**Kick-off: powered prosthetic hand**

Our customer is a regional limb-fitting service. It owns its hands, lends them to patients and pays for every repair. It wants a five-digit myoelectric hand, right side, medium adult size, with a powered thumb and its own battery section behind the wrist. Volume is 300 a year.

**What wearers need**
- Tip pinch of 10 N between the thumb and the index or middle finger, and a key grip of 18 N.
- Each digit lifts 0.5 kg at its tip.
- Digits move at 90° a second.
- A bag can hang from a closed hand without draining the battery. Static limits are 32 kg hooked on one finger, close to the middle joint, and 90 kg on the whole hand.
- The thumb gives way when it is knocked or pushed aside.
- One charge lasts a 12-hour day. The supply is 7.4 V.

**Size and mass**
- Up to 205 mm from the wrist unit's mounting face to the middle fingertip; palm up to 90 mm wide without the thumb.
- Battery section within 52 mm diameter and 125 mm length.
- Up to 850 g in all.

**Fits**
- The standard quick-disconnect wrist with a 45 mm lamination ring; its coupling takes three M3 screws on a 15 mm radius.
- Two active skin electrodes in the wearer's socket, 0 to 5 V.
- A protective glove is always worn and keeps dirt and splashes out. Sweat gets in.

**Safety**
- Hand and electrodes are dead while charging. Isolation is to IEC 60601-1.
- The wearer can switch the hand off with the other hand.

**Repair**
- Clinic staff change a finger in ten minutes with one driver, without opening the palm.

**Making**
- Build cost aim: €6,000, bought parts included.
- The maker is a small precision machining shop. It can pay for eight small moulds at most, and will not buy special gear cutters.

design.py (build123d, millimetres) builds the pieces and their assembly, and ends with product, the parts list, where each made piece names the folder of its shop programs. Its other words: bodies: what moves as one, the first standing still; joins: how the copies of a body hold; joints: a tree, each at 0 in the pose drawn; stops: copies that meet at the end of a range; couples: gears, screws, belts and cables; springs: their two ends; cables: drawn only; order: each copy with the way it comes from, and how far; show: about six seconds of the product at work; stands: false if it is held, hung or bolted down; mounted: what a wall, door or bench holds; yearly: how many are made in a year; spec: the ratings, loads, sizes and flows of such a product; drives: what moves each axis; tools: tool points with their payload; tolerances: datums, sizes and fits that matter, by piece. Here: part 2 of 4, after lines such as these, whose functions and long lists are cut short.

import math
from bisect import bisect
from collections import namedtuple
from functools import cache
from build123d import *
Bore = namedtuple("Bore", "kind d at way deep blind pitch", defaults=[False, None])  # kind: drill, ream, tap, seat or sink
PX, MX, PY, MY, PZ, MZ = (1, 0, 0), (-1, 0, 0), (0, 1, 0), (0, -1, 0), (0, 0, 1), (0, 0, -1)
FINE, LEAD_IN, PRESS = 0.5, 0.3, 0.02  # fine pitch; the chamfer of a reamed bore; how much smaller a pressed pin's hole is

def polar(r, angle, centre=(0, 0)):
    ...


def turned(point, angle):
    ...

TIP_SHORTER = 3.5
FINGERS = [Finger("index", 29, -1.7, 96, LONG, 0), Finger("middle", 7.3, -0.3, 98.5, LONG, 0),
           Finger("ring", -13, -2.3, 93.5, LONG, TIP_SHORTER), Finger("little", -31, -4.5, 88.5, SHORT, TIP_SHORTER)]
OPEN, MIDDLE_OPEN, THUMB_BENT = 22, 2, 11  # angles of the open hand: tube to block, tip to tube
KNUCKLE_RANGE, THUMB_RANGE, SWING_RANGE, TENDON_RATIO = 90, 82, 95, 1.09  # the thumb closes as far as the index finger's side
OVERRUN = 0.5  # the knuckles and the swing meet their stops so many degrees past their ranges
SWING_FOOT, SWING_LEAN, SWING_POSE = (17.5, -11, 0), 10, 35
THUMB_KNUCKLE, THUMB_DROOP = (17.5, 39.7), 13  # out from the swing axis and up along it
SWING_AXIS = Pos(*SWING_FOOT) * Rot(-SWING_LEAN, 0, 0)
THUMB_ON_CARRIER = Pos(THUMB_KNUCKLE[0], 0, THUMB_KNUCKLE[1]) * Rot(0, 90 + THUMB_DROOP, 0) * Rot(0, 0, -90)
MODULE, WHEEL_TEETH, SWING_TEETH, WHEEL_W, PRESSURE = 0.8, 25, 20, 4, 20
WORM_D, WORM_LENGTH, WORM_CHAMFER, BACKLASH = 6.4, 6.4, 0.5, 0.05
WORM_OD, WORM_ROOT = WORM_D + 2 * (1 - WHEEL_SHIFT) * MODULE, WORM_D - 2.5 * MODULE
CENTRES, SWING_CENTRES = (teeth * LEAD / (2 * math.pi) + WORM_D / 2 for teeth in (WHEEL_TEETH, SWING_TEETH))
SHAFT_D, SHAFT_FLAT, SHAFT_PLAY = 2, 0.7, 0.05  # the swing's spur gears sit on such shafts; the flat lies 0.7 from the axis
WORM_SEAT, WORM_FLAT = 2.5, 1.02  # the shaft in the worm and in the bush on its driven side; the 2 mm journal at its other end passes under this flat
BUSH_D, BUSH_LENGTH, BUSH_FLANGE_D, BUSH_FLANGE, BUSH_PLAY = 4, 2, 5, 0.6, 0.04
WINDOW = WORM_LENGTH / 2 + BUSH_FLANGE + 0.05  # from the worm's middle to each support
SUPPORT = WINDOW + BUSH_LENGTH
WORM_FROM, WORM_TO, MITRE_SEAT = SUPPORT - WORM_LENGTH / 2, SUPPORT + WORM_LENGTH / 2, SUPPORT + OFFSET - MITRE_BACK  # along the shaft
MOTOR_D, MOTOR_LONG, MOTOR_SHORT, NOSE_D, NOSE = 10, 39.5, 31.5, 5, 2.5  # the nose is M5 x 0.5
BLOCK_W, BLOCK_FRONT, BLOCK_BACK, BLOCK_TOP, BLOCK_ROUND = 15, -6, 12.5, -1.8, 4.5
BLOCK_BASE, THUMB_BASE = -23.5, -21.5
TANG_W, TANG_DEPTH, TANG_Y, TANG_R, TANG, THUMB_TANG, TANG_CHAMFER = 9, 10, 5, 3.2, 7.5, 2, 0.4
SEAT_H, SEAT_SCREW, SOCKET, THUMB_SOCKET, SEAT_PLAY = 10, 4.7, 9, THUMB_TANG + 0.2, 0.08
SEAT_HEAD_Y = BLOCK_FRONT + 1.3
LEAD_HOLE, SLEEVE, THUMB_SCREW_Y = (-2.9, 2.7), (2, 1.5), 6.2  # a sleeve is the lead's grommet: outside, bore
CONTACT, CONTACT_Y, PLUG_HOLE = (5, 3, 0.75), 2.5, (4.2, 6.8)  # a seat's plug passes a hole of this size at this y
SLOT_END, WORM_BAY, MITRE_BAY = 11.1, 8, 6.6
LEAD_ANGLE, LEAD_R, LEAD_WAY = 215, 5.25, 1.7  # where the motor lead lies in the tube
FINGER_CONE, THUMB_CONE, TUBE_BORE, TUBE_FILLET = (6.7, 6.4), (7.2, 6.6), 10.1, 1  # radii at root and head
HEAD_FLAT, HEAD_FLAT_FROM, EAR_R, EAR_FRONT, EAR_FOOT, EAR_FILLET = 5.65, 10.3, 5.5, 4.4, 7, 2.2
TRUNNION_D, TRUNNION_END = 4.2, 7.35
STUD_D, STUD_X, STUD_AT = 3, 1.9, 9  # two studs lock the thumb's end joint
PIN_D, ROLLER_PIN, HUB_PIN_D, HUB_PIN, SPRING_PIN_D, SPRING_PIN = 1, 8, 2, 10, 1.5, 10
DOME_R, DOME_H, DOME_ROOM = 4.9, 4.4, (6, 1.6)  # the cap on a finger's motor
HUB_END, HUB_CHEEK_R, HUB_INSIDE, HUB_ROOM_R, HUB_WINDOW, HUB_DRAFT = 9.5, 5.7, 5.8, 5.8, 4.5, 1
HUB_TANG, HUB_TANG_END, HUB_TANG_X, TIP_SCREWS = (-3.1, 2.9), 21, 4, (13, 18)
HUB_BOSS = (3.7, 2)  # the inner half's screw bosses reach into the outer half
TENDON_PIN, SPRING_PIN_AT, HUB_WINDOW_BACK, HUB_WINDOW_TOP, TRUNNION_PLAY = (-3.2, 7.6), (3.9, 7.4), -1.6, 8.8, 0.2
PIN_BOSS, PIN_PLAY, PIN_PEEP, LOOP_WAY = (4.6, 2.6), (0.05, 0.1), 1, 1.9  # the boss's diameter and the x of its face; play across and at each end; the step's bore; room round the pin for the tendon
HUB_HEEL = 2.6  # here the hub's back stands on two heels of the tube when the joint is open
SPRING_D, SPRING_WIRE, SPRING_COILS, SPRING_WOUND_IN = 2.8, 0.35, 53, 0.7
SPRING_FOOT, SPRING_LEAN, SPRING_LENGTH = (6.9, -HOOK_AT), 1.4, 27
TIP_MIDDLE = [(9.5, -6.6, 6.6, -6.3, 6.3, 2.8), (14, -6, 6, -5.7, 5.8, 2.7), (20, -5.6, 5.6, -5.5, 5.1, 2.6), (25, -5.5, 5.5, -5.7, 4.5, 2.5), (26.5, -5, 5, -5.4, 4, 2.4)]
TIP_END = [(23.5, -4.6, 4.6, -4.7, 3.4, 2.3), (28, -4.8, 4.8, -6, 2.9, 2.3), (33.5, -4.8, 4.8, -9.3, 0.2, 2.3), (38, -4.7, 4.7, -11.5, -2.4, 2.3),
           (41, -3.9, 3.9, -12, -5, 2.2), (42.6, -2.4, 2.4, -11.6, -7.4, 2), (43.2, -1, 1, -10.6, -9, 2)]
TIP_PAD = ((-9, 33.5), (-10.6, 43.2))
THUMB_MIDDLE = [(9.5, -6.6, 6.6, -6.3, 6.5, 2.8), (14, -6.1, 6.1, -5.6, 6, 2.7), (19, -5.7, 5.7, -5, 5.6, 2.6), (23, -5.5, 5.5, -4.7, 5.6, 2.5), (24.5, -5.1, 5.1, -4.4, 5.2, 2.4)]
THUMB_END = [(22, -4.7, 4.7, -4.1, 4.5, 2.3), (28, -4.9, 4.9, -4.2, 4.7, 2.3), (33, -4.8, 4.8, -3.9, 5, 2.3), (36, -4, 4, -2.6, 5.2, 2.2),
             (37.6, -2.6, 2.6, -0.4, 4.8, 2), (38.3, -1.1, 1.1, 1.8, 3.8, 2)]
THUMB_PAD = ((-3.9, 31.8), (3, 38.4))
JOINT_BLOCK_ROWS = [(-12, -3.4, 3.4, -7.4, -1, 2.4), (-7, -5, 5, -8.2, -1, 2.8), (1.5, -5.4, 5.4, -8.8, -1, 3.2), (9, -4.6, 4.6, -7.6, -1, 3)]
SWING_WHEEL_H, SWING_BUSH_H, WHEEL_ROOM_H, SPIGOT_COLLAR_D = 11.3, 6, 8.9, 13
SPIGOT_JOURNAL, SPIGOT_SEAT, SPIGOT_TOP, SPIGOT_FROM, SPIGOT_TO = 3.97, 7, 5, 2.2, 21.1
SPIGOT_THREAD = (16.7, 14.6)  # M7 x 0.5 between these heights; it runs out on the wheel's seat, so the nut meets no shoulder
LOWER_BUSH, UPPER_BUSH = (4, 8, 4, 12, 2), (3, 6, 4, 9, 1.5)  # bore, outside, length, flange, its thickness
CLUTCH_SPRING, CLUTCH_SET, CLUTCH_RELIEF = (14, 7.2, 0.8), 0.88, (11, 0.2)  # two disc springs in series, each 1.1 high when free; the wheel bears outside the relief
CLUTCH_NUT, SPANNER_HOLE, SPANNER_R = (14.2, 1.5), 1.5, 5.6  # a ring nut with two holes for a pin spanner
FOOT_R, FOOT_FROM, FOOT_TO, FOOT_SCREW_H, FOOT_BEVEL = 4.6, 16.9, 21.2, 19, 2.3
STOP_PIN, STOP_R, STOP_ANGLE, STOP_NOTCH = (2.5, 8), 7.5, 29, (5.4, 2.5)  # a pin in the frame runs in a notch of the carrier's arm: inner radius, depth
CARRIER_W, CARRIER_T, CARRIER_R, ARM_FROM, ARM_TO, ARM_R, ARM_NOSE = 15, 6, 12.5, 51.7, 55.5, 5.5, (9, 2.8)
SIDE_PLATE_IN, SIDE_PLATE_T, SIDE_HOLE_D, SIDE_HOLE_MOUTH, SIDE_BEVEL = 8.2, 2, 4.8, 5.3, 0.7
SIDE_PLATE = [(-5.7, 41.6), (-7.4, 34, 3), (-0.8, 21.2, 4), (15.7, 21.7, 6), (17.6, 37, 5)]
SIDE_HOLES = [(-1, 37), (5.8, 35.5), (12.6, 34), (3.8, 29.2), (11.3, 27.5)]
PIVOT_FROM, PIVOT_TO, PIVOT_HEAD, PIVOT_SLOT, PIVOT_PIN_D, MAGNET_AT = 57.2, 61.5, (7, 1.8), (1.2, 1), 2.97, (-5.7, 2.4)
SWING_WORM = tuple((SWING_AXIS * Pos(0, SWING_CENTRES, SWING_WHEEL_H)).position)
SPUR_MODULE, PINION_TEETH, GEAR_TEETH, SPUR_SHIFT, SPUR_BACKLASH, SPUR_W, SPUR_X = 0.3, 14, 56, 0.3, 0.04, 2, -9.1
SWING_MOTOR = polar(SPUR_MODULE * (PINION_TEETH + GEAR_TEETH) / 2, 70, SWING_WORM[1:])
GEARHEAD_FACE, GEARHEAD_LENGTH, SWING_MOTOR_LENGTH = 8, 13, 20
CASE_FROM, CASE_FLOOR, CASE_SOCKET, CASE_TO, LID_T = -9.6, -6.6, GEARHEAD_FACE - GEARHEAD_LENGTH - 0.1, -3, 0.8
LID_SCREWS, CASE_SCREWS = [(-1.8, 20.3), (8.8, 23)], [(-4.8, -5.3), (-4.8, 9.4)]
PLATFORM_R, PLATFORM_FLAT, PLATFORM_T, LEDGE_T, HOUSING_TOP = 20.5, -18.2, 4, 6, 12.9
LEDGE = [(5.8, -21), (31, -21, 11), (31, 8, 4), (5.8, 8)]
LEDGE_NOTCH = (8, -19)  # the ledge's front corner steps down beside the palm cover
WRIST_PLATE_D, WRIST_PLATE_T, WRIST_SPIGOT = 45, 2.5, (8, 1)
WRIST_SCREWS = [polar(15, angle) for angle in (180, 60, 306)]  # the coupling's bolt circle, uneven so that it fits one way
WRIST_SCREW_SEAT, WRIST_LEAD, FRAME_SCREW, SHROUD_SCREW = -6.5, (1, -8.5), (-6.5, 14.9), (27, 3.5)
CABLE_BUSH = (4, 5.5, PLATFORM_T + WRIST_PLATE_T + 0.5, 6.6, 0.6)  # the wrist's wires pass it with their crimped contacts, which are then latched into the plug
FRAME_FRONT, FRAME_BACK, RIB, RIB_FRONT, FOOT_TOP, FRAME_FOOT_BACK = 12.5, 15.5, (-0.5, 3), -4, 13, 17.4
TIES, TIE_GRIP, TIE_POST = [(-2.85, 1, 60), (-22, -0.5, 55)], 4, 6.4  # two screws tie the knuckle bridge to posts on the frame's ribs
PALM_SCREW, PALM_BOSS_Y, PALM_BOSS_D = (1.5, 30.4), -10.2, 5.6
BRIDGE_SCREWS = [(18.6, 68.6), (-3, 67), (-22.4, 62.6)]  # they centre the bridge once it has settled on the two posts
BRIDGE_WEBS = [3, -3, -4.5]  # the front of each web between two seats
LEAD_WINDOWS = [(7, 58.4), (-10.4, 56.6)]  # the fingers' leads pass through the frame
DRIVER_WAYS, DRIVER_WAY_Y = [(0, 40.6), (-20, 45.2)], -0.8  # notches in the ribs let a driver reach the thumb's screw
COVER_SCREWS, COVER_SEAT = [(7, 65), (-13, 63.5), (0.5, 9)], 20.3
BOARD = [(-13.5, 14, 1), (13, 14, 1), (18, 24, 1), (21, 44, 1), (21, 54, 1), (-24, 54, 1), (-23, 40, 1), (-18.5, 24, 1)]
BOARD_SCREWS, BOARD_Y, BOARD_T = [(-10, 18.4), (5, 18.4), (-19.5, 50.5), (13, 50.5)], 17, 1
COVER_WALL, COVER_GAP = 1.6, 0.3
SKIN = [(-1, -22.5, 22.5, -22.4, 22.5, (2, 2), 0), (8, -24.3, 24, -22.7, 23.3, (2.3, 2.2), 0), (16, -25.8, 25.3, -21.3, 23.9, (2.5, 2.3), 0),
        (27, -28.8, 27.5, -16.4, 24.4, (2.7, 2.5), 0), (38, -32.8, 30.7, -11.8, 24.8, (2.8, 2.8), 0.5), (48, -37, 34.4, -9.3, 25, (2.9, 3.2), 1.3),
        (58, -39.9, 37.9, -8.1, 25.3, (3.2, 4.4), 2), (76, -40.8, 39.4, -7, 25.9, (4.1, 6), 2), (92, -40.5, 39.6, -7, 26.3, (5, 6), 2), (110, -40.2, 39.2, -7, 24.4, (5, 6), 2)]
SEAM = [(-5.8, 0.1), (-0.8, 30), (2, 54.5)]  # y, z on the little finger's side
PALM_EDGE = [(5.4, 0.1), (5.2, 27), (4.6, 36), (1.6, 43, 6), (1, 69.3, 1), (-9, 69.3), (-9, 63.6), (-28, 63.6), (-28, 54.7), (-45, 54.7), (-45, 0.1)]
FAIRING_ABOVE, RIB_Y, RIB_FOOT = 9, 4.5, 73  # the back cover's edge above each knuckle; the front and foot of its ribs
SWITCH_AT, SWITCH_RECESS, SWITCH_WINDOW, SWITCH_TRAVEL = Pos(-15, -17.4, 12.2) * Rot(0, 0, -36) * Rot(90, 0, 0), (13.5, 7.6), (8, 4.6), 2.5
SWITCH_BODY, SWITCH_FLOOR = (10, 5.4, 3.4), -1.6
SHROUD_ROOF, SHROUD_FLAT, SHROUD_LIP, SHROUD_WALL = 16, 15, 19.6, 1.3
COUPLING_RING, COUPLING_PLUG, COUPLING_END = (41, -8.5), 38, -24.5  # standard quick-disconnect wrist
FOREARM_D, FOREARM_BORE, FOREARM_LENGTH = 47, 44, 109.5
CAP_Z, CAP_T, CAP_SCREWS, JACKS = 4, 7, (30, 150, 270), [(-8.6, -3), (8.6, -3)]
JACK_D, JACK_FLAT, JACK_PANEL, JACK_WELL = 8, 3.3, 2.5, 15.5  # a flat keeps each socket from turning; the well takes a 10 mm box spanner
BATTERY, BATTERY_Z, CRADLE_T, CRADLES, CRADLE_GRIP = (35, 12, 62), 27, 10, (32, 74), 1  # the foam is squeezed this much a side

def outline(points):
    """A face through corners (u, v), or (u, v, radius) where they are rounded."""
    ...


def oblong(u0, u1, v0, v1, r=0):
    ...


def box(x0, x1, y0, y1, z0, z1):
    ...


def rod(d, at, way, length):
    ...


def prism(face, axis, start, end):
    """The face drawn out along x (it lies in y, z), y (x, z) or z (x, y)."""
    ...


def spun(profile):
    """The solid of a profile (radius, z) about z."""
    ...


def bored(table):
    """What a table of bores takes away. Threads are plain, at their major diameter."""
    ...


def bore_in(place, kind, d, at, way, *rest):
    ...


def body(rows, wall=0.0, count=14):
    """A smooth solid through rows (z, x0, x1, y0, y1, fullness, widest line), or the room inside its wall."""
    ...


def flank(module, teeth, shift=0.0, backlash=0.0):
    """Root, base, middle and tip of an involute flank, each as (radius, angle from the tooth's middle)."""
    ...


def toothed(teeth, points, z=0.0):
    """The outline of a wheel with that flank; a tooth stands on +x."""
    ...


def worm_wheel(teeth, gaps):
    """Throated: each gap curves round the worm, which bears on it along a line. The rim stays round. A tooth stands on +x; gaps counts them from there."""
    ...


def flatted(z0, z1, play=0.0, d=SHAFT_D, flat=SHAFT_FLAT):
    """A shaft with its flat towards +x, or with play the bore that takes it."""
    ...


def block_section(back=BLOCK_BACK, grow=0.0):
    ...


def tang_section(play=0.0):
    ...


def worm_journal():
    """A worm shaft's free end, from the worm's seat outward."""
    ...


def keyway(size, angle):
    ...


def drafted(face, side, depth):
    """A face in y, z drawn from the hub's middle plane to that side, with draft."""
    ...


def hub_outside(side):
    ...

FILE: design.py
@cache
def hub_room(side):
    wide = outline([(-12, -12), (12, -12), (12, HUB_HEEL), (HUB_ROOM_R - 0.5, HUB_HEEL), (HUB_ROOM_R - 2.2, HUB_ROOM_R - 0.3, 2), (0, HUB_ROOM_R + 0.2, 4), (-3, 5.5), (-12, 5.5)])
    window = outline([(-12, 0), (HUB_WINDOW_BACK, 0), (HUB_WINDOW_BACK, HUB_WINDOW_TOP, 0.8), (-4.6, HUB_WINDOW_TOP), (-4.6, 12), (-12, 12)])
    with BuildPart() as part:
        add([drafted(wide, side, HUB_INSIDE), drafted(window, side, HUB_WINDOW)])
        add(Solid.make_cone(PIN_BOSS[0] / 2, PIN_BOSS[0] / 2 + 0.1, 5, Plane((side * PIN_BOSS[1], *TENDON_PIN), z_dir=(side, 0, 0))), mode=Mode.SUBTRACT)
        add(drafted(oblong(-12, TENDON_PIN[0] + LOOP_WAY, TENDON_PIN[1] - LOOP_WAY, TENDON_PIN[1] + LOOP_WAY + 0.1, 1), side, PIN_BOSS[1]))
        add(box(*sorted((0, side * (SPRING_D / 2 + 0.2))), SPRING_PIN_AT[0] - 1.2, 12, 0, HUB_END + 0.3))
        add(rod(TRUNNION_D + TRUNNION_PLAY, (0, 0, 0), (side, 0, 0), 9))
        for at, d, length in ((TENDON_PIN, HUB_PIN_D, HUB_PIN), (SPRING_PIN_AT, SPRING_PIN_D, SPRING_PIN)):
            add([rod(d + PIN_PLAY[0], (0, *at), (side, 0, 0), length / 2 + PIN_PLAY[1]), rod(PIN_PEEP, (0, *at), (side, 0, 0), 9)])
        add([rod(2.3 if side > 0 else 1.7, (0, 0, z), (side, 0, 0), HUB_TANG_X + 0.1) for z in TIP_SCREWS])
        if side > 0:
            add([rod(HUB_BOSS[0] + 0.15, (0, 0, z), PX, HUB_BOSS[1] + 0.05) for z in TIP_SCREWS])
    return part.part


def hub_bosses():
    return [rod(HUB_BOSS[0], (0, 0, z), PX, HUB_BOSS[1]) - rod(1.7, (0, 0, z), PX, HUB_BOSS[1]) for z in TIP_SCREWS]


def hub_half(side):
    with BuildPart() as part:
        add(hub_outside(side))
        add(hub_room(side), mode=Mode.SUBTRACT)
        if side < 0:
            add(hub_bosses())
    return part.part


def make_hub_outer_half():
    return hub_half(1)


def make_hub_inner_half():
    return hub_half(-1)


def shortened(rows, by):
    return [(z - by * min(1, (z - HUB_END) / 14), *rest) for z, *rest in rows]


@cache
def tip_outside(kind):
    by = TIP_SHORTER * (kind == "short")
    middle, end, pad = (THUMB_MIDDLE, THUMB_END, THUMB_PAD) if kind == "thumb" else (shortened(TIP_MIDDLE, by), shortened(TIP_END, by), [(y, z - by) for y, z in TIP_PAD])
    slope = math.degrees(math.atan2(pad[1][1] - pad[0][1], pad[1][0] - pad[0][0]))
    ends = polar(-5, slope, pad[0]), polar(5, slope, pad[1])
    with BuildPart() as part:
        add(body(end))
        add(prism(outline([*ends, polar(8, slope + 90, ends[1]), polar(8, slope + 90, ends[0])]), "x", -8, 8), mode=Mode.SUBTRACT)
        add(body(middle, count=10))
    return part.part


def tip_room():
    """Slides over the hub's tang."""
    grow, x = 0.05, HUB_TANG_X
    mouth = Plane.XY.offset(HUB_END - 1) * oblong(-x - 0.15, x + 0.15, HUB_TANG[0] - grow, HUB_TANG[1] + grow, 0.3)
    end = Plane.XY.offset(HUB_TANG_END + 0.7) * oblong(-x, x, HUB_TANG[0] + 0.2 - grow, HUB_TANG[1] - 0.2 + grow, 0.3)
    return Solid.make_loft([mouth.outer_wire(), end.outer_wire()], ruled=True)


def tip_eyes():
    """The heads of the hub's two screws stand in these, and keep the tip on."""
    return [rod(4.3, (HUB_TANG_X - 1, 0, z), PX, 5) for z in TIP_SCREWS]


def rubber_tip(kind):
    with BuildPart() as part:
        add(tip_outside(kind))
        add([tip_room(), *tip_eyes()], mode=Mode.SUBTRACT)
    return part.part


def make_fingertip():
    return rubber_tip("long")


def make_short_fingertip():
    return rubber_tip("short")


def make_thumb_tip():
    return rubber_tip("thumb")


def make_thumb_joint_block():
    """A link from the hub's cross pin to two studs in the tube, in the tube's frame at the joint: it keeps the thumb's end joint bent at 11°."""
    hub, back, top, face = Rot(THUMB_BENT, 0, 0), HUB_WINDOW_BACK - 0.25, HUB_WINDOW_TOP - 0.2, -MOTOR_D / 2 - 0.2
    eye = rod(2 * LOOP_WAY - 0.4, (0.2 - PIN_BOSS[1], *TENDON_PIN), PX, 2 * PIN_BOSS[1] - 0.4)
    with BuildPart() as part:
        add(body(JOINT_BLOCK_ROWS, count=8))
        add(rod(2 * THUMB_CONE[1] + 0.3, (0, 0, -14), PZ, 14 - EAR_FOOT + 0.3), mode=Mode.SUBTRACT)
        add(prism(outline([(-6.75, 0.2 - EAR_FOOT), (face, EAR_FILLET - EAR_FOOT - 0.6), (face, 2.6), (-3.4, 5), (3, 5), (3, -14), (-4, -14), (-4, 0.2 - EAR_FOOT)]), "x", -9, 9), mode=Mode.SUBTRACT)
        add([hub * prism(outline([(-7, -3), (-7, 12), (3, 12), (3, -3)]), "x", side * (HUB_WINDOW - 0.2), side * 9) for side in (-1, 1)], mode=Mode.SUBTRACT)
        add(hub * prism(outline([(back, 0), (back, top - 0.6), (back - 0.6, top), (-4.9, top), (-4.9, HUB_END - 0.15), (-12, HUB_END - 0.15), (-12, 14), (5, 14), (5, 0)]), "x", -9, 9), mode=Mode.SUBTRACT)
        add([hub * rod(PIN_BOSS[0] + 0.5, (side * (PIN_BOSS[1] - 0.2), *TENDON_PIN), (side, 0, 0), 5) for side in (-1, 1)], mode=Mode.SUBTRACT)
        add(hub * eye)
        add([rod(STUD_D - 0.15, (side * STUD_X, -6.9, -STUD_AT), PY, 1.7) for side in (-1, 1)])
        add(hub * rod(HUB_PIN_D + 0.1, (-9, *TENDON_PIN), PX, 18), mode=Mode.SUBTRACT)
    return part.part


def make_motor_cap():
    """Covers the motor's terminals. The return spring bends over it, and so keeps its lever when the tip is curled."""
    with BuildPart() as part:
        with Locations((0, 0, DOME_H - DOME_R)):
            Sphere(DOME_R)
        split(bisect_by=Plane.XY)
        add([rod(DOME_ROOM[0], (0, 0, 0), PZ, DOME_ROOM[1]), prism(outline(keyway((LEAD_WAY, DOME_R), LEAD_ANGLE)), "z", 0, DOME_ROOM[1])], mode=Mode.SUBTRACT)
    return part.part


def make_return_spring():
    with BuildPart() as part:
        with BuildSketch():
            Circle(SPRING_D / 2)
            Circle(SPRING_D / 2 - SPRING_WIRE, mode=Mode.SUBTRACT)
        extrude(amount=SPRING_LENGTH)
    return part.part


# ================================================================ thumb swing
CARRIER_BORES = [Bore("ream", SPIGOT_TOP + 0.03, (0, 0, FOOT_FROM), PZ, FOOT_TO - FOOT_FROM, True), Bore("ream", UPPER_BUSH[1], (0, 0, ARM_TO), MZ, ARM_TO - ARM_FROM + 0.3, True),
                 Bore("seat", 2, (*MAGNET_AT, ARM_TO), MZ, 1, True), Bore("drill", 2.1, (0, -FOOT_R, FOOT_SCREW_H), PY, FOOT_R),
                 *[Bore("drill", SIDE_HOLE_D, (x, -SIDE_PLATE_IN - SIDE_PLATE_T, z), PY, SIDE_PLATE_T) for x, z in SIDE_HOLES],
                 *[Bore("sink", SIDE_HOLE_MOUTH, (x, -SIDE_PLATE_IN - SIDE_PLATE_T, z), PY, 0) for x, z in SIDE_HOLES],
                 bore_in(THUMB_ON_CARRIER, "drill", 3.2, (0, THUMB_SCREW_Y, THUMB_BASE - CARRIER_T), PZ, CARRIER_T - THUMB_SOCKET),
                 bore_in(THUMB_ON_CARRIER, "sink", 6.9, (0, THUMB_SCREW_Y, THUMB_BASE - CARRIER_T), PZ, 0),
                 bore_in(THUMB_ON_CARRIER, "drill", SLEEVE[0], (*LEAD_HOLE, THUMB_BASE - CARRIER_T), PZ, CARRIER_T - THUMB_SOCKET)]
THUMB_CONTACT_Z = THUMB_BASE - THUMB_TANG - 2 * CONTACT[2]


def on_carrier(y, z):
    """A point of the thumb block's side view, in the carrier's x, z."""
    at = (THUMB_ON_CARRIER * Pos(0, y, z)).position
    return at.X, at.Z


def stop_notch():
    """Its two ends meet the frame's stop pin."""
    ends = [(STOP_ANGLE - OVERRUN, -1), (STOP_ANGLE + SWING_RANGE + OVERRUN, 1)]
    near, far = ([turned((r, side * STOP_PIN[0] / 2), angle) for angle, side in ends] for r in (STOP_NOTCH[0], 14))
    steps = [polar(STOP_NOTCH[0] + 0.3, STOP_ANGLE + SWING_RANGE * k / 4) for k in (3, 1)]
    return outline([(*near[0], 1.3), far[0], polar(22, STOP_ANGLE + SWING_RANGE / 2), far[1], (*near[1], 1.3), *[(*p, 3) for p in steps]])


def make_thumb_carrier():
    face, back, half = THUMB_BASE, THUMB_BASE - CARRIER_T, CARRIER_W / 2
    top = lambda z: (on_carrier(0, z)[0] + (ARM_TO - on_carrier(0, z)[1]) * math.tan(math.radians(THUMB_DROOP)), ARM_TO)
    with BuildPart() as part:
        with BuildSketch(Plane.XZ):  # upright and arm
            add(outline([top(back), on_carrier(BLOCK_BACK + 1, back), on_carrier(BLOCK_BACK + 1, face), (top(face)[0] - 0.9, ARM_FROM, 1.6), (ARM_NOSE[0], ARM_FROM), (ARM_NOSE[0], ARM_TO)]))
        extrude(amount=half, both=True)
        with BuildSketch(Plane.XZ):  # strut and foot
            add(outline([on_carrier(BLOCK_BACK, back), on_carrier(BLOCK_BACK + 1, back), (-FOOT_R - 0.4, 23, 3), (-FOOT_R - 0.4, FOOT_FROM), (FOOT_R + 1, FOOT_FROM), (FOOT_R + 1, FOOT_TO - FOOT_BEVEL), (FOOT_R + 1 - FOOT_BEVEL, FOOT_TO),
                         (0.5, FOOT_TO, 1.7), (-1.5, 25, 3), on_carrier(BLOCK_BACK + 1, face), on_carrier(BLOCK_BACK, face)]))
        extrude(amount=FOOT_R - 0.2, both=True)
        with BuildSketch(Plane.XY.offset(ARM_FROM - 1)):  # the arm's nose
            add(oblong(0, 10, -10, 10))
            add(outline([(0, -half), (ARM_R, -ARM_R + 1, 3.6), (*ARM_NOSE, 0.8), (0, half)]), mode=Mode.SUBTRACT)
        extrude(amount=8, mode=Mode.SUBTRACT)
        with BuildSketch(Plane.XY.offset(FOOT_FROM - 1)):
            add(oblong(0, 10, -10, 10))
            Circle(FOOT_R, mode=Mode.SUBTRACT)
        extrude(amount=FOOT_TO - FOOT_FROM + 5, mode=Mode.SUBTRACT)
        extrude(Plane.XY.offset(ARM_TO) * stop_notch(), amount=-STOP_NOTCH[1], mode=Mode.SUBTRACT)
        with BuildPart() as plate:
            add(prism(outline(SIDE_PLATE), "y", -SIDE_PLATE_IN - SIDE_PLATE_T, -SIDE_PLATE_IN))
            chamfer(plate.faces().sort_by(Axis.Y)[0].edges(), SIDE_BEVEL)
        root = outline([on_carrier(2.5, face), on_carrier(BLOCK_BACK + 1, face), on_carrier(BLOCK_BACK + 1, face - 2.5), on_carrier(2.5, face - 2.5)])
        add(prism(root, "y", -SIDE_PLATE_IN - SIDE_PLATE_T / 2, -half + 1))
        with BuildSketch(Plane.XY):  # the round back
            add(oblong(-20, 0, -12, 12))
            Circle(CARRIER_R, mode=Mode.SUBTRACT)
        extrude(amount=60, mode=Mode.SUBTRACT)
        add(THUMB_ON_CARRIER * prism(tang_section(SEAT_PLAY), "z", face - THUMB_SOCKET, face + 1), mode=Mode.SUBTRACT)
        add(THUMB_ON_CARRIER * prism(oblong(-4, 4, 0.1, 5.5, 2.65), "z", THUMB_CONTACT_Z, face - THUMB_SOCKET), mode=Mode.SUBTRACT)  # takes the two contacts
        add(bored(CARRIER_BORES), mode=Mode.SUBTRACT)
    return part.part


def spigot_profile():
    wheel, bush = SWING_WHEEL_H - WHEEL_W / 2, SWING_BUSH_H + LOWER_BUSH[4] + 0.05
    top, seat, collar, journal, step = SPIGOT_TOP / 2, SPIGOT_SEAT / 2, SPIGOT_COLLAR_D / 2, SPIGOT_JOURNAL / 2, SPIGOT_THREAD[0]
    return [(0, SPIGOT_TO), (top - 0.3, SPIGOT_TO), (top, SPIGOT_TO - 0.3), (top, step), (seat - 0.3, step), (seat, step - 0.3), (seat, wheel), (collar, wheel), (collar, bush),
            (journal, bush), (journal, SPIGOT_FROM + 0.3), (journal - 0.3, SPIGOT_FROM), (0, SPIGOT_FROM)]


SPIGOT_BORES = [Bore("tap", 2, (0, -SPIGOT_TOP / 2, FOOT_SCREW_H), PY, SPIGOT_TOP)]


def make_swing_spigot():
    with BuildPart() as part:
        add(spun(spigot_profile()))
        add(bored(SPIGOT_BORES), mode=Mode.SUBTRACT)
    return part.part


def make_swing_wheel():
    """Two disc springs press it on the rim of the spigot's collar: the clutch that lets the thumb be pushed round."""
    with BuildPart() as part:
        add(worm_wheel(SWING_TEETH, range(SWING_TEETH)))
        add([rod(CLUTCH_RELIEF[0], (0, 0, side * WHEEL_W / 2), (0, 0, -side), CLUTCH_RELIEF[1]) for side in (-1, 1)], mode=Mode.SUBTRACT)
        Hole((SPIGOT_SEAT + 0.03) / 2)
    return part.part


CLUTCH_NUT_BORES = [Bore("tap", SPIGOT_SEAT, (0, 0, CLUTCH_NUT[1]), MZ, CLUTCH_NUT[1], False, FINE),
                    *[Bore("drill", SPANNER_HOLE, (0, side * SPANNER_R, CLUTCH_NUT[1]), MZ, CLUTCH_NUT[1]) for side in (-1, 1)]]


def make_clutch_nut():
    """It is turned down until the wheel slips at 0.75 N m on a torque gauge, and is locked there with thread lock; wear is taken up in the same way."""
    with BuildPart() as part:
        Cylinder(CLUTCH_NUT[0] / 2, CLUTCH_NUT[1], align=(Align.CENTER, Align.CENTER, Align.MIN))
        add(bored(CLUTCH_NUT_BORES), mode=Mode.SUBTRACT)
    return part.part


def pivot_profile():
    top, head, pin = PIVOT_TO + PIVOT_HEAD[1], PIVOT_HEAD[0] / 2, PIVOT_PIN_D / 2
    return [(0, top), (head - 0.5, top), (head, top - 0.5), (head, PIVOT_TO), (1.5, PIVOT_TO), (1.5, PIVOT_TO - 1.2), (2, PIVOT_TO - 1.2), (2, PIVOT_FROM + 0.6),
            (pin, PIVOT_FROM + 0.1), (pin, ARM_FROM + 1.6), (pin - 0.3, ARM_FROM + 1.3), (0, ARM_FROM + 1.3)]


def make_pivot_screw():
    top = PIVOT_TO + PIVOT_HEAD[1]
    with BuildPart() as part:
        add(spun(pivot_profile()))
        add(box(-5, 5, -PIVOT_SLOT[0] / 2, PIVOT_SLOT[0] / 2, top - PIVOT_SLOT[1], top + 1), mode=Mode.SUBTRACT)
    return part.part


def spur_gear(teeth, shift):
    with BuildPart() as part:
        extrude(Face(toothed(teeth, flank(SPUR_MODULE, teeth, shift, SPUR_BACKLASH))), amount=SPUR_W, dir=PZ)
        add(flatted(-1, SPUR_W + 1, SHAFT_PLAY), mode=Mode.SUBTRACT)
    return part.part


def make_transfer_pinion():
    return spur_gear(PINION_TEETH, SPUR_SHIFT)


def make_transfer_gear():
    return spur_gear(GEAR_TEETH, -SPUR_SHIFT)


CASE_OUTLINE = [(-8.2, PLATFORM_T), (12.2, PLATFORM_T), (12.2, 26, 3.5), (-1.5, 26, 4), (-8.2, 15, 6)]
CASE_BORES = [Bore("tap", NOSE_D, (CASE_FLOOR, *SWING_MOTOR), PX, CASE_TO - CASE_FLOOR, False, FINE), Bore("drill", 4, (CASE_FLOOR, *SWING_WORM[1:]), PX, CASE_SOCKET - CASE_FLOOR),
              *[Bore("tap", 2, (CASE_FROM, *at), PX, 4, True) for at in LID_SCREWS], *[Bore("tap", 2, (*at, PLATFORM_T), PZ, 4.7, True) for at in CASE_SCREWS]]


def make_transfer_case():
    with BuildPart() as part:
        with BuildSketch(Plane.YZ.offset(CASE_FROM)):
            add(outline(CASE_OUTLINE))
        extrude(amount=CASE_TO - CASE_FROM)
        add([rod(18, (CASE_FROM, *SWING_WORM[1:]), PX, CASE_FLOOR - CASE_FROM), rod(6, (CASE_FROM, *SWING_MOTOR), PX, CASE_FLOOR - CASE_FROM)], mode=Mode.SUBTRACT)
        add(rod(MOTOR_D + 0.1, (CASE_SOCKET, *SWING_WORM[1:]), PX, 3), mode=Mode.SUBTRACT)
        add(box(CASE_SOCKET, CASE_TO + 1, SWING_WORM[1] - 2.5, SWING_WORM[1] + 2.5, 0, SWING_WORM[2]), mode=Mode.SUBTRACT)
        add(bored(CASE_BORES), mode=Mode.SUBTRACT)
    return part.part


def make_transfer_lid():
    with BuildPart() as part:
        with BuildSketch():
            add(outline([(y, z + 0.2 * (z == PLATFORM_T), *r) for y, z, *r in CASE_OUTLINE]))
            with Locations(*LID_SCREWS):
                Circle(1.1, mode=Mode.SUBTRACT)
        extrude(amount=LID_T)
    return part.part


# ================================================================ chassis
PLATFORM_BORES = [bore_in(SWING_AXIS, "ream", LOWER_BUSH[1], (0, 0, SWING_BUSH_H), MZ, SWING_BUSH_H + 1),
                  Bore("ream", BUSH_D, (GEARHEAD_FACE, *SWING_WORM[1:]), PX, SWING_WORM[0] + SUPPORT - GEARHEAD_FACE), Bore("tap", NOSE_D, (GEARHEAD_FACE, *SWING_WORM[1:]), PX, NOSE + 0.3, True, FINE),
                  *[Bore("drill", 3.4, (*at, 0), PZ, LEDGE_T) for at in WRIST_SCREWS[:2]], Bore("tap", 3, (*WRIST_SCREWS[2], 0), PZ, LEDGE_T), Bore("tap", 2, (*SHROUD_SCREW, 0), PZ, LEDGE_T),
                  Bore("drill", CABLE_BUSH[1] + 0.1, (*WRIST_LEAD, 0), PZ, PLATFORM_T), Bore("drill", 3.4, (*FRAME_SCREW, 0), PZ, PLATFORM_T), Bore("sink", 6.9, (*FRAME_SCREW, 0), PZ, 0),
                  *[Bore("drill", 2.2, (*at, 0), PZ, PLATFORM_T) for at in CASE_SCREWS], *[Bore("sink", 4.6, (*at, 0), PZ, 0) for at in CASE_SCREWS],
                  Bore("seat", WRIST_SPIGOT[0], (0, 0, 0), PZ, WRIST_SPIGOT[1] + 0.2, True)]


def make_wrist_platform():
    x, y, z = SWING_WORM
    with BuildPart() as part:
        with BuildSketch():
            Circle(PLATFORM_R)
        extrude(amount=PLATFORM_T)
        with BuildSketch():
            add(outline(LEDGE))
        extrude(amount=LEDGE_T)
        add(prism(oblong(-20, LEDGE[0][0], -30, PLATFORM_FLAT, 1.7), "z", -1, PLATFORM_T), mode=Mode.SUBTRACT)
        add([prism(oblong(0, *sides, 1.7), "z", PLATFORM_T, LEDGE_T) for sides in ((GEARHEAD_FACE, y - 5.8, 20), (LEDGE_NOTCH[0], -30, LEDGE_NOTCH[1]))], mode=Mode.SUBTRACT)
        add([prism(oblong(a, b, y - 3.7, y + 3.7), "z", LEDGE_T, HOUSING_TOP) for a, b in ((GEARHEAD_FACE, x - WINDOW), (x + WINDOW, x + SUPPORT))])
        add(prism(oblong(x - WINDOW, x + WINDOW, y - WORM_BAY / 2, y + WORM_BAY / 2, 1.7), "z", z - WORM_OD / 2 - 0.5, LEDGE_T), mode=Mode.SUBTRACT)
        add(prism(oblong(SPUR_X - 3.1, CASE_FLOOR, y - 7.8, y + 7.8, 1.7), "z", -1, PLATFORM_T), mode=Mode.SUBTRACT)  # the transfer gear dips through
        add(SWING_AXIS * rod(2 * (SWING_CENTRES - WORM_D / 2 + MODULE) + 0.6, (0, 0, WHEEL_ROOM_H), PZ, 12), mode=Mode.SUBTRACT)
        add(SWING_AXIS * rod(SPIGOT_COLLAR_D + 0.6, (0, 0, SWING_BUSH_H), PZ, 6), mode=Mode.SUBTRACT)
        add(bored(PLATFORM_BORES), mode=Mode.SUBTRACT)
    return part.part


def wrist_plate_profile():
    r, spigot = WRIST_PLATE_D / 2, WRIST_SPIGOT[0] / 2 - 0.02
    return [(0, WRIST_SPIGOT[1]), (spigot - 0.3, WRIST_SPIGOT[1]), (spigot, WRIST_SPIGOT[1] - 0.3), (spigot, 0), (r - 0.3, 0), (r, -0.3), (r, 0.3 - WRIST_PLATE_T), (r - 0.3, -WRIST_PLATE_T), (0, -WRIST_PLATE_T)]


WRIST_PLATE_BORES = [*[Bore("drill", 3.4, (*at, 0), MZ, WRIST_PLATE_T) for at in WRIST_SCREWS], Bore("drill", CABLE_BUSH[1] + 0.3, (*WRIST_LEAD, 0), MZ, WRIST_PLATE_T)]


def make_wrist_plate():
    with BuildPart() as part:
        add(spun(wrist_plate_profile()))
        add(bored(WRIST_PLATE_BORES), mode=Mode.SUBTRACT)
    return part.part


PIVOT_LOCK = (-4.2, (PIVOT_FROM + PIVOT_TO) / 2)
FRAME_BORES = [*[Bore("tap", 3, (*at, PLATFORM_T), PZ, 6.4, True) for at in (*WRIST_SCREWS[:2], FRAME_SCREW)],
               Bore("tap", 3, (PALM_SCREW[0], PALM_BOSS_Y, PALM_SCREW[1]), PY, 7.4, True),
               *[Bore(kind, d, (x, FRAME_BACK, z), MY, FRAME_BACK - FRAME_FRONT) for x, z in BRIDGE_SCREWS for kind, d in (("drill", 3.4), ("sink", 6.9))],
               *[Bore("tap", 3, (x, FRAME_BACK, z), MY, FRAME_BACK - FRAME_FRONT) for x, z in COVER_SCREWS],
               *[Bore("tap", 2, (x, BOARD_Y, z), MY, BOARD_Y - FRAME_FRONT - 0.8 * blind, blind) for x, z in BOARD_SCREWS for blind in [x < -15]],
               *[Bore("tap", 3, at, MZ, 4.8, True) for at in TIES],
               bore_in(SWING_AXIS, "tap", 4, (0, 0, PIVOT_TO), MZ, PIVOT_TO - PIVOT_FROM),
               bore_in(SWING_AXIS, "ream", STOP_PIN[0] - PRESS, (*polar(STOP_R, STOP_ANGLE), PIVOT_TO), MZ, PIVOT_TO - PIVOT_FROM),
               bore_in(SWING_AXIS, "drill", 2, (PIVOT_LOCK[0], -6.5, PIVOT_LOCK[1]), PY, 2.5, True)]


def on_swing(y, h):
    """A point beside the swing axis, in the hand's y, z."""
    at = (SWING_AXIS * Pos(0, y, h)).position
    return at.Y, at.Z

def make_palm_frame():
    with BuildPart() as part:
        with BuildSketch(Plane.XZ.offset(-FRAME_BACK)):  # the back plate
            add(outline([(-18, PLATFORM_T), (11, PLATFORM_T), (11, FOOT_TOP, 3), (7.8, 20, 6), (7.8, 44.6, 3.2), (30, 50, 2), (30, 63, 1), (23, 72.4, 3), (11, 72.4), (-8, 71.5, 3),
                         (-27, 66, 3), (-27, 49, 4), (-18, 24, 20)]))
            add(outline([(-14.4, 27, 3.2), (-2.8, 27, 3.2), (-2.8, 42, 8), (-5.8, 51, 3.2), (-14.4, 51, 3.2)]), mode=Mode.SUBTRACT)
            add([oblong(x - 3.2, x + 3.2, z - 3.3, z + 3.3, 3.1) for x, z in LEAD_WINDOWS], mode=Mode.SUBTRACT)
        extrude(amount=FRAME_BACK - FRAME_FRONT)
        with BuildSketch(Plane.XZ.offset(-FRAME_FRONT)):  # two ribs, each ending in a post under the knuckle bridge
            (x, z), r, half = PALM_SCREW, PALM_BOSS_D / 2, TIE_POST / 2
            (inner, _, inner_top), (outer, _, outer_top) = TIES
            add(outline([(-18, PLATFORM_T), (-12.6, PLATFORM_T), (-12.6, FOOT_TOP), (-15, FOOT_TOP + 3, 3.2), (-15, 28, 20), (outer + half, outer_top - 8, 8), (outer + half, outer_top),
                         (outer - half, outer_top), (outer - half, outer_top - 7, 3), (-18, 26, 20)]))
            add(outline([(x - r, z), (x + r, z), (RIB[1], z + 9, 8), (RIB[1], inner_top - 7, 3), (inner + half, inner_top), (inner - half, inner_top), (inner - half, inner_top - 7, 3), (RIB[0], z + 9, 8)]))
        extrude(amount=FRAME_FRONT - RIB_FRONT)
        add([box(x - 8, x + 8, RIB_FRONT, DRIVER_WAY_Y, z - 3.3, z + 3.3) for x, z in DRIVER_WAYS], mode=Mode.SUBTRACT)
        add(rod(PALM_BOSS_D, (PALM_SCREW[0], PALM_BOSS_Y, PALM_SCREW[1]), PY, FRAME_FRONT - PALM_BOSS_Y))
        add(box(4, 11, LEDGE[-1][1] + 0.3, FRAME_FRONT, PLATFORM_T, FOOT_TOP - 1))
        add(prism(oblong(FRAME_SCREW[0] - 3, FRAME_SCREW[0] + 3, PLATFORM_T, FOOT_TOP - 0.5), "y", FRAME_BACK, FRAME_FOOT_BACK))
        add([rod(4.4, (x, FRAME_BACK, z), PY, BOARD_Y - FRAME_BACK) for x, z in BOARD_SCREWS])
        add(prism(outline([(-19, 8), (-19, 18), (-10.4, 18)]), "z", 0, 19), mode=Mode.SUBTRACT)
        with BuildPart():  # the arm carries the thumb's upper pivot, square to the swing axis
            under, over = (on_swing(0, h)[1] - (FRAME_FRONT - on_swing(0, h)[0]) * math.tan(math.radians(SWING_LEAN)) for h in (PIVOT_FROM, PIVOT_TO))
            side = [on_swing(-6.5, PIVOT_FROM), (FRAME_FRONT, under, 2.2), (FRAME_FRONT, under - 2), (FRAME_BACK, under - 2), (FRAME_BACK, over + 3), (FRAME_FRONT, over + 3), (FRAME_FRONT, over, 2.2), on_swing(-6.5, PIVOT_TO)]
            add(prism(outline(side), "x", 11, 30))
            add(SWING_AXIS * prism(outline([(-6.5, -6.5, 1), (5.5, -6.5, 4), (6.5, 0, 3.2), (12.5, 1.5, 1), (12.5, 20), (-6.5, 20)]), "z", 45, 70), mode=Mode.INTERSECT)
        add(bored(FRAME_BORES), mode=Mode.SUBTRACT)
    return part.part


def seat_z(finger):
    return finger.z + BLOCK_BASE


def seat_section(finger, grow=0.0):
    """The block's outline, carried back to the frame; its outer corner is bevelled at the hand's edges."""
    half, front, back, r = BLOCK_W / 2 + grow, finger.y + BLOCK_FRONT - grow, FRAME_FRONT + grow, BLOCK_ROUND + grow
    corner = lambda side, bevel: [(finger.x + side * half, back - bevel, 1.5), (finger.x + side * (half - bevel), back)] if bevel else [(finger.x + side * half, back)]
    return outline([(finger.x - half, front, r), (finger.x + half, front, r), *corner(1, 2.5 * (finger is FINGERS[0])), *corner(-1, 5 * (finger is FINGERS[-1]))[::-1]])


BRIDGE_BORES = [*[Bore(kind, d, (x, y, z + 15), MZ, deep, kind == "seat") for x, y, z in TIES for kind, d, deep in (("seat", 5.8, 15 - TIE_GRIP), ("drill", 3.4, 15))],
                *[Bore("seat", 6.2, (f.x, f.y + BLOCK_FRONT, seat_z(f) - SEAT_SCREW), PY, SEAT_HEAD_Y - BLOCK_FRONT, True) for f in FINGERS],
                *[Bore("drill", 3.2, (f.x, f.y + BLOCK_FRONT, seat_z(f) - SEAT_SCREW), PY, TANG_Y - BLOCK_FRONT) for f in FINGERS],
                *[Bore("drill", PLUG_HOLE[0], (f.x, f.y + PLUG_HOLE[1], seat_z(f) - SEAT_H), PZ, SEAT_H - SOCKET) for f in FINGERS],
                *[Bore("seat", 4, (x, FRAME_FRONT, z), MY, 1, True) for x, z in COVER_SCREWS[:2]], *[Bore("tap", 3, (x, FRAME_FRONT, z), MY, 6, True) for x, z in BRIDGE_SCREWS]]


def make_knuckle_bridge():
    """Four seats, each with a socket for a finger's tang."""
    with BuildPart() as part:
        for f in FINGERS:
            with BuildPart():
                add(prism(seat_section(f), "z", seat_z(f) - SEAT_H, seat_z(f)))
                add(prism(outline([(f.x - BLOCK_W / 2, seat_z(f) - SEAT_H, 2), (f.x + BLOCK_W / 2, seat_z(f) - SEAT_H, 2), (f.x + BLOCK_W / 2, 90), (f.x - BLOCK_W / 2, 90)]), "y", -20, FRAME_FRONT), mode=Mode.INTERSECT)
        for (a, b), front in zip(zip(FINGERS, FINGERS[1:]), BRIDGE_WEBS):
            low = min(seat_z(a), seat_z(b))
            add(prism(oblong(b.x + TANG_W / 2, a.x - TANG_W / 2, low - SEAT_H + (2.5 if front > 0 else 0), low), "y", front, FRAME_FRONT))
        add([prism(tang_section(SEAT_PLAY).translate((f.x, f.y, 0)), "z", seat_z(f) - SOCKET, 90) for f in FINGERS], mode=Mode.SUBTRACT)
        add(bored(BRIDGE_BORES), mode=Mode.SUBTRACT)
    return part.part


def make_control_board():
    """Seen from the back of the hand: its x is the hand's -x, its y the hand's z."""
    with BuildPart() as part:
        with BuildSketch():
            add(outline([(-x, z, r) for x, z, r in BOARD]))
            with Locations(*[(-x, z) for x, z in BOARD_SCREWS]):
                Circle(1.1, mode=Mode.SUBTRACT)
        extrude(amount=BOARD_T)
    return part.part


# ================================================================ covers
@cache
def skin(wall=0.0):
    return body(SKIN, wall, count=20)


def make_palm_cover():
    x, z = PALM_SCREW
    with BuildPart() as part:
        add(skin())
        add(skin(COVER_WALL), mode=Mode.SUBTRACT)
        with BuildPart():  # the screw's boss, the switch's seat, and two pads that bear on the knuckle bridge
            add([rod(9, (x, -20, z), PY, PALM_BOSS_Y + 20), SWITCH_AT * box(-8.2, 8.2, -5.2, 5.2, SWITCH_FLOOR - 3.4, 5)])
            add([box(b.x, a.x, -20, front, seat_z(b) - SEAT_H + 0.4, seat_z(b) - 2.5) for a, b, front in zip(FINGERS[1:], FINGERS[2:], BRIDGE_WEBS[1:])])
            add(skin(COVER_WALL / 2), mode=Mode.INTERSECT)
        add(prism(outline(PALM_EDGE), "y", -30, 10), mode=Mode.INTERSECT)
        add(prism(outline([*[(y - COVER_GAP, z) for y, z in SEAM], (SEAM[-1][0] - COVER_GAP, 80), (30, 80), (30, -5), (SEAM[0][0] - COVER_GAP, -5)]), "x", -50, 50), mode=Mode.SUBTRACT)
        add([prism(block_section(grow=0.25).translate((f.x, f.y, 0)), "z", seat_z(f) - SEAT_H - 0.25, 90) for f in FINGERS], mode=Mode.SUBTRACT)
        add([rod(6.4, (x, -25, z), PY, PALM_BOSS_Y - 1.5 + 25), rod(3.4, (x, -25, z), PY, 20), box(x, x + 6, -25, PALM_BOSS_Y - 1.5, z - 2.6, z + 2.6)], mode=Mode.SUBTRACT)
        add(SWITCH_AT * prism(oblong(*(side * size / 2 for size in SWITCH_RECESS for side in (-1, 1)), 0.5), "z", SWITCH_FLOOR, 6), mode=Mode.SUBTRACT)
        add(SWITCH_AT * prism(oblong(*(side * size / 2 for size in SWITCH_WINDOW for side in (-1, 1))), "z", -8, 0), mode=Mode.SUBTRACT)
        add(SWITCH_AT * prism(oblong(*(side * (size / 2 + 0.1) for size in SWITCH_BODY[:2] for side in (-1, 1))), "z", -9, SWITCH_FLOOR - 1.1), mode=Mode.SUBTRACT)
    return part.part


def make_back_cover():
    index, little = FINGERS[0], FINGERS[-1]
    gaps = [((a.x + b.x) / 2, a.x - b.x - BLOCK_W, min(a.z, b.z)) for a, b in zip(FINGERS, FINGERS[1:])]
    with BuildPart() as part:
        add(skin())
        add(skin(COVER_WALL), mode=Mode.SUBTRACT)
        with BuildPart():  # ribs between the knuckles, and three screw bosses
            add([prism(outline([(RIB_Y, RIB_FOOT), (30, RIB_FOOT), (30, top + 4), (RIB_Y + 6, top + 4, 5), (RIB_Y, top - 4, 5)]), "x", x - gap / 2 + 0.45, x + gap / 2 - 0.45) for x, gap, top in gaps])
            add([rod(6.6, (x, FRAME_BACK, z), PY, 15) for x, z in COVER_SCREWS])
            add([rod(8.6, (x, BOARD_Y + BOARD_T + 0.6, z), PY, 15) for x, z in COVER_SCREWS])
            add(skin(COVER_WALL / 2), mode=Mode.INTERSECT)
        with BuildSketch(Plane.XZ):  # the scalloped edge behind the knuckles
            add(oblong(-50, 50, 0.1, little.z))
            for f, reach in zip(FINGERS, (12, 10.5, 10.5, 12)):
                add(oblong(f.x - reach, f.x + reach, 70, f.z + FAIRING_ABOVE, 6))
        extrude(amount=40, both=True, mode=Mode.INTERSECT)
        add(prism(outline([(SEAM[0][0], -5), *SEAM, (SEAM[-1][0], little.z - 8, 8), (18.5, little.z + FAIRING_ABOVE + 0.5), (16, 120), (-40, 120), (-40, -5)]), "x", -50, little.x), mode=Mode.SUBTRACT)
        add(prism(outline([(SEAM[0][0], -5), *SEAM, (SEAM[-1][0], 120), (-40, 120), (-40, -5)]), "x", little.x, 0), mode=Mode.SUBTRACT)
        thumb_side = [(LEDGE[-1][1] + 0.4, -5), (LEDGE[-1][1] + 0.4, 20), (10, 45, 20), (4, 62, 8), (3, index.z - 5, 8), (16, index.z + FAIRING_ABOVE + 0.5), (16, 120), (-40, 120), (-40, -5)]
        add([prism(outline(thumb_side), "x", index.x - 6, 50), box(0, index.x - 6, -40, SEAM[-1][0], 60, 120), box(0, index.x - 6, -40, LEDGE[-1][1] + 0.4, -5, 60)], mode=Mode.SUBTRACT)
        add([prism(seat_section(f, 0.25), "z", seat_z(f) - SEAT_H - 0.25, seat_z(f) + 8) for f in (index, little)], mode=Mode.SUBTRACT)
        add([cut for x, z in COVER_SCREWS for cut in (rod(3.4, (x, FRAME_BACK - 1, z), PY, 15), rod(6.2, (x, COVER_SEAT, z), PY, 15))], mode=Mode.SUBTRACT)
    return part.part


def make_swing_shroud():
    """Covers the swing worm and its wheel; the carrier's foot stands in its roof."""
    x0, front, side, back = LEDGE[0][0] + 0.2, LEDGE[0][1], LEDGE[1][0], LEDGE[-1][1]
    plan = lambda z, inset, lean, left: (Plane.XY.offset(z) * outline([(left, front + inset + lean), (side - inset - lean / 2, front + inset + lean, LEDGE[1][2] - inset),
                                                                      (side - inset - lean / 2, back - inset, LEDGE[2][2] - inset), (left, back - inset)])).outer_wire()
    shape = lambda inset, left, low: Solid.make_loft([plan(low, inset, 0, left), plan(14.5, inset, 1.1, left), plan(SHROUD_LIP, inset, 4, left)], ruled=True)
    roof = lambda drop: outline([on_swing(-14, SHROUD_ROOF - drop), on_swing(4.4, SHROUD_ROOF - drop), (12, SHROUD_FLAT - drop), (12, 25), (-25, 25)])
    with BuildPart() as part:
        add(shape(0, x0, LEDGE_T))
        add(prism(roof(0), "x", x0 + 2.6, 40), mode=Mode.SUBTRACT)
        add(prism(roof(0), "x", 0, 40) & box(0, 40, -13, 20, 0, 30), mode=Mode.SUBTRACT)
        add(shape(SHROUD_WALL, x0 - 1, LEDGE_T - 1) - prism(roof(SHROUD_WALL), "x", 0, 40) - rod(6, (*SHROUD_SCREW, 0), PZ, 30), mode=Mode.SUBTRACT)
        add([SWING_AXIS * rod(14.6, (0, 0, 12), PZ, 12), box(0, 13.6, -4.5, 20, 0, 30), box(0, CASE_TO + SWING_MOTOR_LENGTH + 0.4, SWING_MOTOR[0] - 3, 20, SHROUD_FLAT - SHROUD_WALL - 0.3, 30)], mode=Mode.SUBTRACT)
        add([rod(2.3, (*SHROUD_SCREW, 0), PZ, 30), rod(4.2, (*SHROUD_SCREW, LEDGE_T + 2), PZ, 30)], mode=Mode.SUBTRACT)
    return part.part


# ================================================================ forearm
def forearm_bores(d, kind, r, deep):
    return [Bore(kind, d, (*polar(r, angle), CAP_Z + CAP_T / 2), (*polar(-1, angle), 0), deep, kind == "tap") for angle in CAP_SCREWS]


FOREARM_BORES, FOREARM_SINKS = forearm_bores(2.2, "drill", FOREARM_D / 2, 2.5), forearm_bores(4.7, "sink", FOREARM_D / 2, 0)
CAP_BORES = [*forearm_bores(2, "tap", FOREARM_BORE / 2, 7.5), *[Bore("seat", JACK_WELL, (*at, CAP_Z + CAP_T), MZ, CAP_T - JACK_PANEL, True) for at in JACKS]]


def forearm_profile():
    r = FOREARM_D / 2
    return [(0, FOREARM_LENGTH), (r - 0.4, FOREARM_LENGTH), (r, FOREARM_LENGTH - 0.4), (r, 0.4), (r - 0.4, 0), (0, 0)]


def make_forearm_tube():
    with BuildPart() as part:
        add(spun(forearm_profile()))
        add([rod(FOREARM_BORE, (0, 0, 0), PZ, FOREARM_LENGTH), *bored(FOREARM_BORES + FOREARM_SINKS)], mode=Mode.SUBTRACT)
    return part.part


def cap_profile():
    r, top = FOREARM_BORE / 2 - 0.05, CAP_Z + CAP_T
    return [(0, top), (r - 0.5, top), (r, top - 0.5), (r, CAP_Z), (0, CAP_Z)]


def make_forearm_cap():
    with BuildPart() as part:
        add(spun(cap_profile()))
        add(bored(CAP_BORES), mode=Mode.SUBTRACT)
        add([flatted(0, CAP_Z + CAP_T, 0.3, JACK_D, JACK_FLAT).translate((*at, 0)) for at in JACKS], mode=Mode.SUBTRACT)
    return part.part


CRADLE_WAY = (14, 8)  # where the leads pass the battery, and that hole's diameter


def make_battery_cradle():
    with BuildPart() as part:
        with BuildSketch():
            Circle(FOREARM_BORE / 2)
            RectangleRounded(*(size - 2 * CRADLE_GRIP for size in BATTERY[:2]), 3 - CRADLE_GRIP, mode=Mode.SUBTRACT)
            with Locations((0, CRADLE_WAY[0]), (0, -CRADLE_WAY[0])):
                Circle(CRADLE_WAY[1] / 2, mode=Mode.SUBTRACT)
        extrude(amount=CRADLE_T)
    return part.part


# ================================================================ bought parts
def screw(head, d, length, key, top, lobes=False):
    """head: its profile down to the thread; key: across the flats of its hexagon, or across the tips of its six lobes."""
    with BuildPart() as part:
        add(spun([*head, (d / 2, 0.1 * d - length), (0.4 * d, -length), (0, -length)]))
        with BuildSketch(Plane.XY.offset(top)):
            if lobes:
                Circle(key / 2)
                with PolarLocations(0.56 * key, 6):
                    Circle(0.2 * key, mode=Mode.SUBTRACT)
            else:
                RegularPolygon(key / 2, 6, major_radius=False)
        extrude(amount=-0.4 * d, mode=Mode.SUBTRACT)
    return part.part


def make_cap_screw(d, length):
    r, key = {2: (1.9, 1.5), 3: (2.75, 2.5)}[d]
    return screw([(0, d), (r - 0.15, d), (r, d - 0.15), (r, 0), (d / 2, 0)], d, length, key, d)


def make_button_screw(d, length, shank=None):
    """shank: the diameter and length of a fitted screw's ground part."""
    r, high, key = {2.2: (2.1, 1.8, 1.75), 2.5: (2.35, 1.4, 2.4), 3: (2.85, 1.65, 2.8)}[d]  # T6, T8, T10
    neck = [(shank[0] / 2, 0), (shank[0] / 2, 0.1 - shank[1]), (shank[0] / 2 - 0.1, -shank[1]), (d / 2, -shank[1])] if shank else [(d / 2, 0)]
    return screw([(0, high), (0.5 * r, high), (0.82 * r, 0.65 * high), (r, 0.2 * high), (r, 0), *neck], d, length, key, high, lobes=True)


def make_sunk_screw(d, length):
    return screw([(0, 0), (1.12 * d, 0), (d / 2, -0.62 * d)], d, length, {2: 1.3, 3: 2.8}[d], 0, lobes=d == 3)  # M3 has T10, like the finger screws


def make_pin(d, length):
    with BuildPart() as part:
        add(spun([(0, length), (0.4 * d, length), (d / 2, length - 0.1 * d), (d / 2, 0.1 * d), (0.4 * d, 0), (0, 0)]))
    return part.part


def make_spring_pin(d, length):
    with BuildPart() as part:
        add(make_pin(d, length))
        Hole(0.2 * d)
    return part.part


def make_bush(bore, outside, length, flange_d, flange):
    """Origin on the flange's seat, the flange towards +z; length includes it."""
    with BuildPart() as part:
        add(spun([(bore / 2, flange), (flange_d / 2, flange), (flange_d / 2, 0), (outside / 2, 0), (outside / 2, flange - length + 0.3),
                  (outside / 2 - 0.3, flange - length), (bore / 2, flange - length)]))
    return part.part


def make_ring(outside, bore, high):
    with BuildPart() as part:
        add(spun([(bore / 2, 0), (outside / 2, 0), (outside / 2, high), (bore / 2, high)]))
    return part.part


def make_clutch_spring():
    (outside, bore, thick), high = CLUTCH_SPRING, CLUTCH_SET
    with BuildPart() as part:
        add(spun([(outside / 2, 0), (outside / 2, thick), (bore / 2, high), (bore / 2, high - thick)]))
    return part.part


def make_motor_case(length, shaft=SHAFT_D, through=False):
    """The face is at z = 0, the threaded nose below it."""
    with BuildPart() as part:
        add(spun([(0, length), (MOTOR_D / 2 - 0.4, length), (MOTOR_D / 2, length - 0.4), (MOTOR_D / 2, 0), (NOSE_D / 2, 0), (NOSE_D / 2, -NOSE), (0, -NOSE)]))
        add(rod(shaft + 0.06, (0, 0, -NOSE), PZ, NOSE + (length if through else 6.5)), mode=Mode.SUBTRACT)
    return part.part


def make_motor_shaft(out, flat, d=SHAFT_D, flat_at=SHAFT_FLAT):
    """It stands out so far below the face, with a flat on its end."""
    with BuildPart() as part:
        add([flatted(-out, flat - out, 0, d, flat_at), rod(d, (0, 0, flat - out), PZ, out - flat + 6.4)])
    return part.part


def make_gearhead_output():
    """Ordered with the end of a worm shaft, from which it is measured."""
    face = SWING_WORM[0] + SUPPORT - GEARHEAD_FACE
    with BuildPart() as part:
        add(spun([(0, face + 6.4), (SHAFT_D / 2, face + 6.4), (SHAFT_D / 2, face - NOSE - 0.1), (WORM_SEAT / 2, face - NOSE - 0.1), *worm_journal()]))
        add(box(WORM_FLAT, 2, -2, 2, WORM_FROM, WORM_TO + 0.3), mode=Mode.SUBTRACT)
    return part.part


def make_block(size):
    with BuildPart() as part:
        Box(*size, align=(Align.CENTER, Align.CENTER, Align.MIN))
    return part.part


def make_angle_sensor():
    """A small board with Hall elements, round the thumb's upper pivot."""
    with BuildPart() as part:
        with BuildSketch():
            add(outline([(-6.5, 0), (4, 0), (5.5, -3.5), (9, -3.5, 1), (9, 8.5, 1), (-6.5, 8.5, 1)]))
            Circle(UPPER_BUSH[3] / 2 + 0.4, mode=Mode.SUBTRACT)
            with Locations(polar(STOP_R, STOP_ANGLE)):
                Circle(STOP_PIN[0] / 2 + 0.2, mode=Mode.SUBTRACT)
        extrude(amount=-1.1)
    return part.part


def make_switch_body():
    top = SWITCH_FLOOR - 1.1
    with BuildPart() as part:
        add(box(-SWITCH_BODY[0] / 2, SWITCH_BODY[0] / 2, -SWITCH_BODY[1] / 2, SWITCH_BODY[1] / 2, top - SWITCH_BODY[2], top))
        add(box(-2.3 - SWITCH_TRAVEL / 2, 2.3 + SWITCH_TRAVEL / 2, -2.05, 2.05, top - 1.55, top), mode=Mode.SUBTRACT)
    return part.part


def make_switch_slider():
    with BuildPart() as part:
        add(box(-2.3, 2.3, -2, 2, SWITCH_FLOOR - 2.6, SWITCH_FLOOR + 1))
        with Locations((0, 0, SWITCH_FLOOR + 1)), GridLocations(0.9, 1, 4, 1):
            Box(0.4, 5, 0.6, mode=Mode.SUBTRACT)
    return part.part


def make_wrist_plug():
    top, ring, plug = -WRIST_PLATE_T, COUPLING_RING[0] / 2, COUPLING_PLUG / 2
    with BuildPart() as part:
        add(spun([(0, top), (ring - 0.6, top), (ring - 0.6, top - 1.5), (ring, top - 2), (ring, COUPLING_RING[1] + 0.5), (ring - 0.5, COUPLING_RING[1]), (plug, COUPLING_RING[1]),
                  (plug, COUPLING_END + 1), (plug - 1, COUPLING_END), (3, COUPLING_END), (3, -10), (0, -10)]))
        with PolarLocations(plug + 0.3, 24), Locations((0, 0, COUPLING_END + 4)):  # the detent ring
            Cylinder(1, 5, mode=Mode.SUBTRACT)
        add([cut for at in WRIST_SCREWS for cut in (rod(3.3, (*at, COUPLING_END), PZ, 25), rod(5.8, (*at, COUPLING_END), PZ, WRIST_SCREW_SEAT - COUPLING_END))], mode=Mode.SUBTRACT)
    return part.part
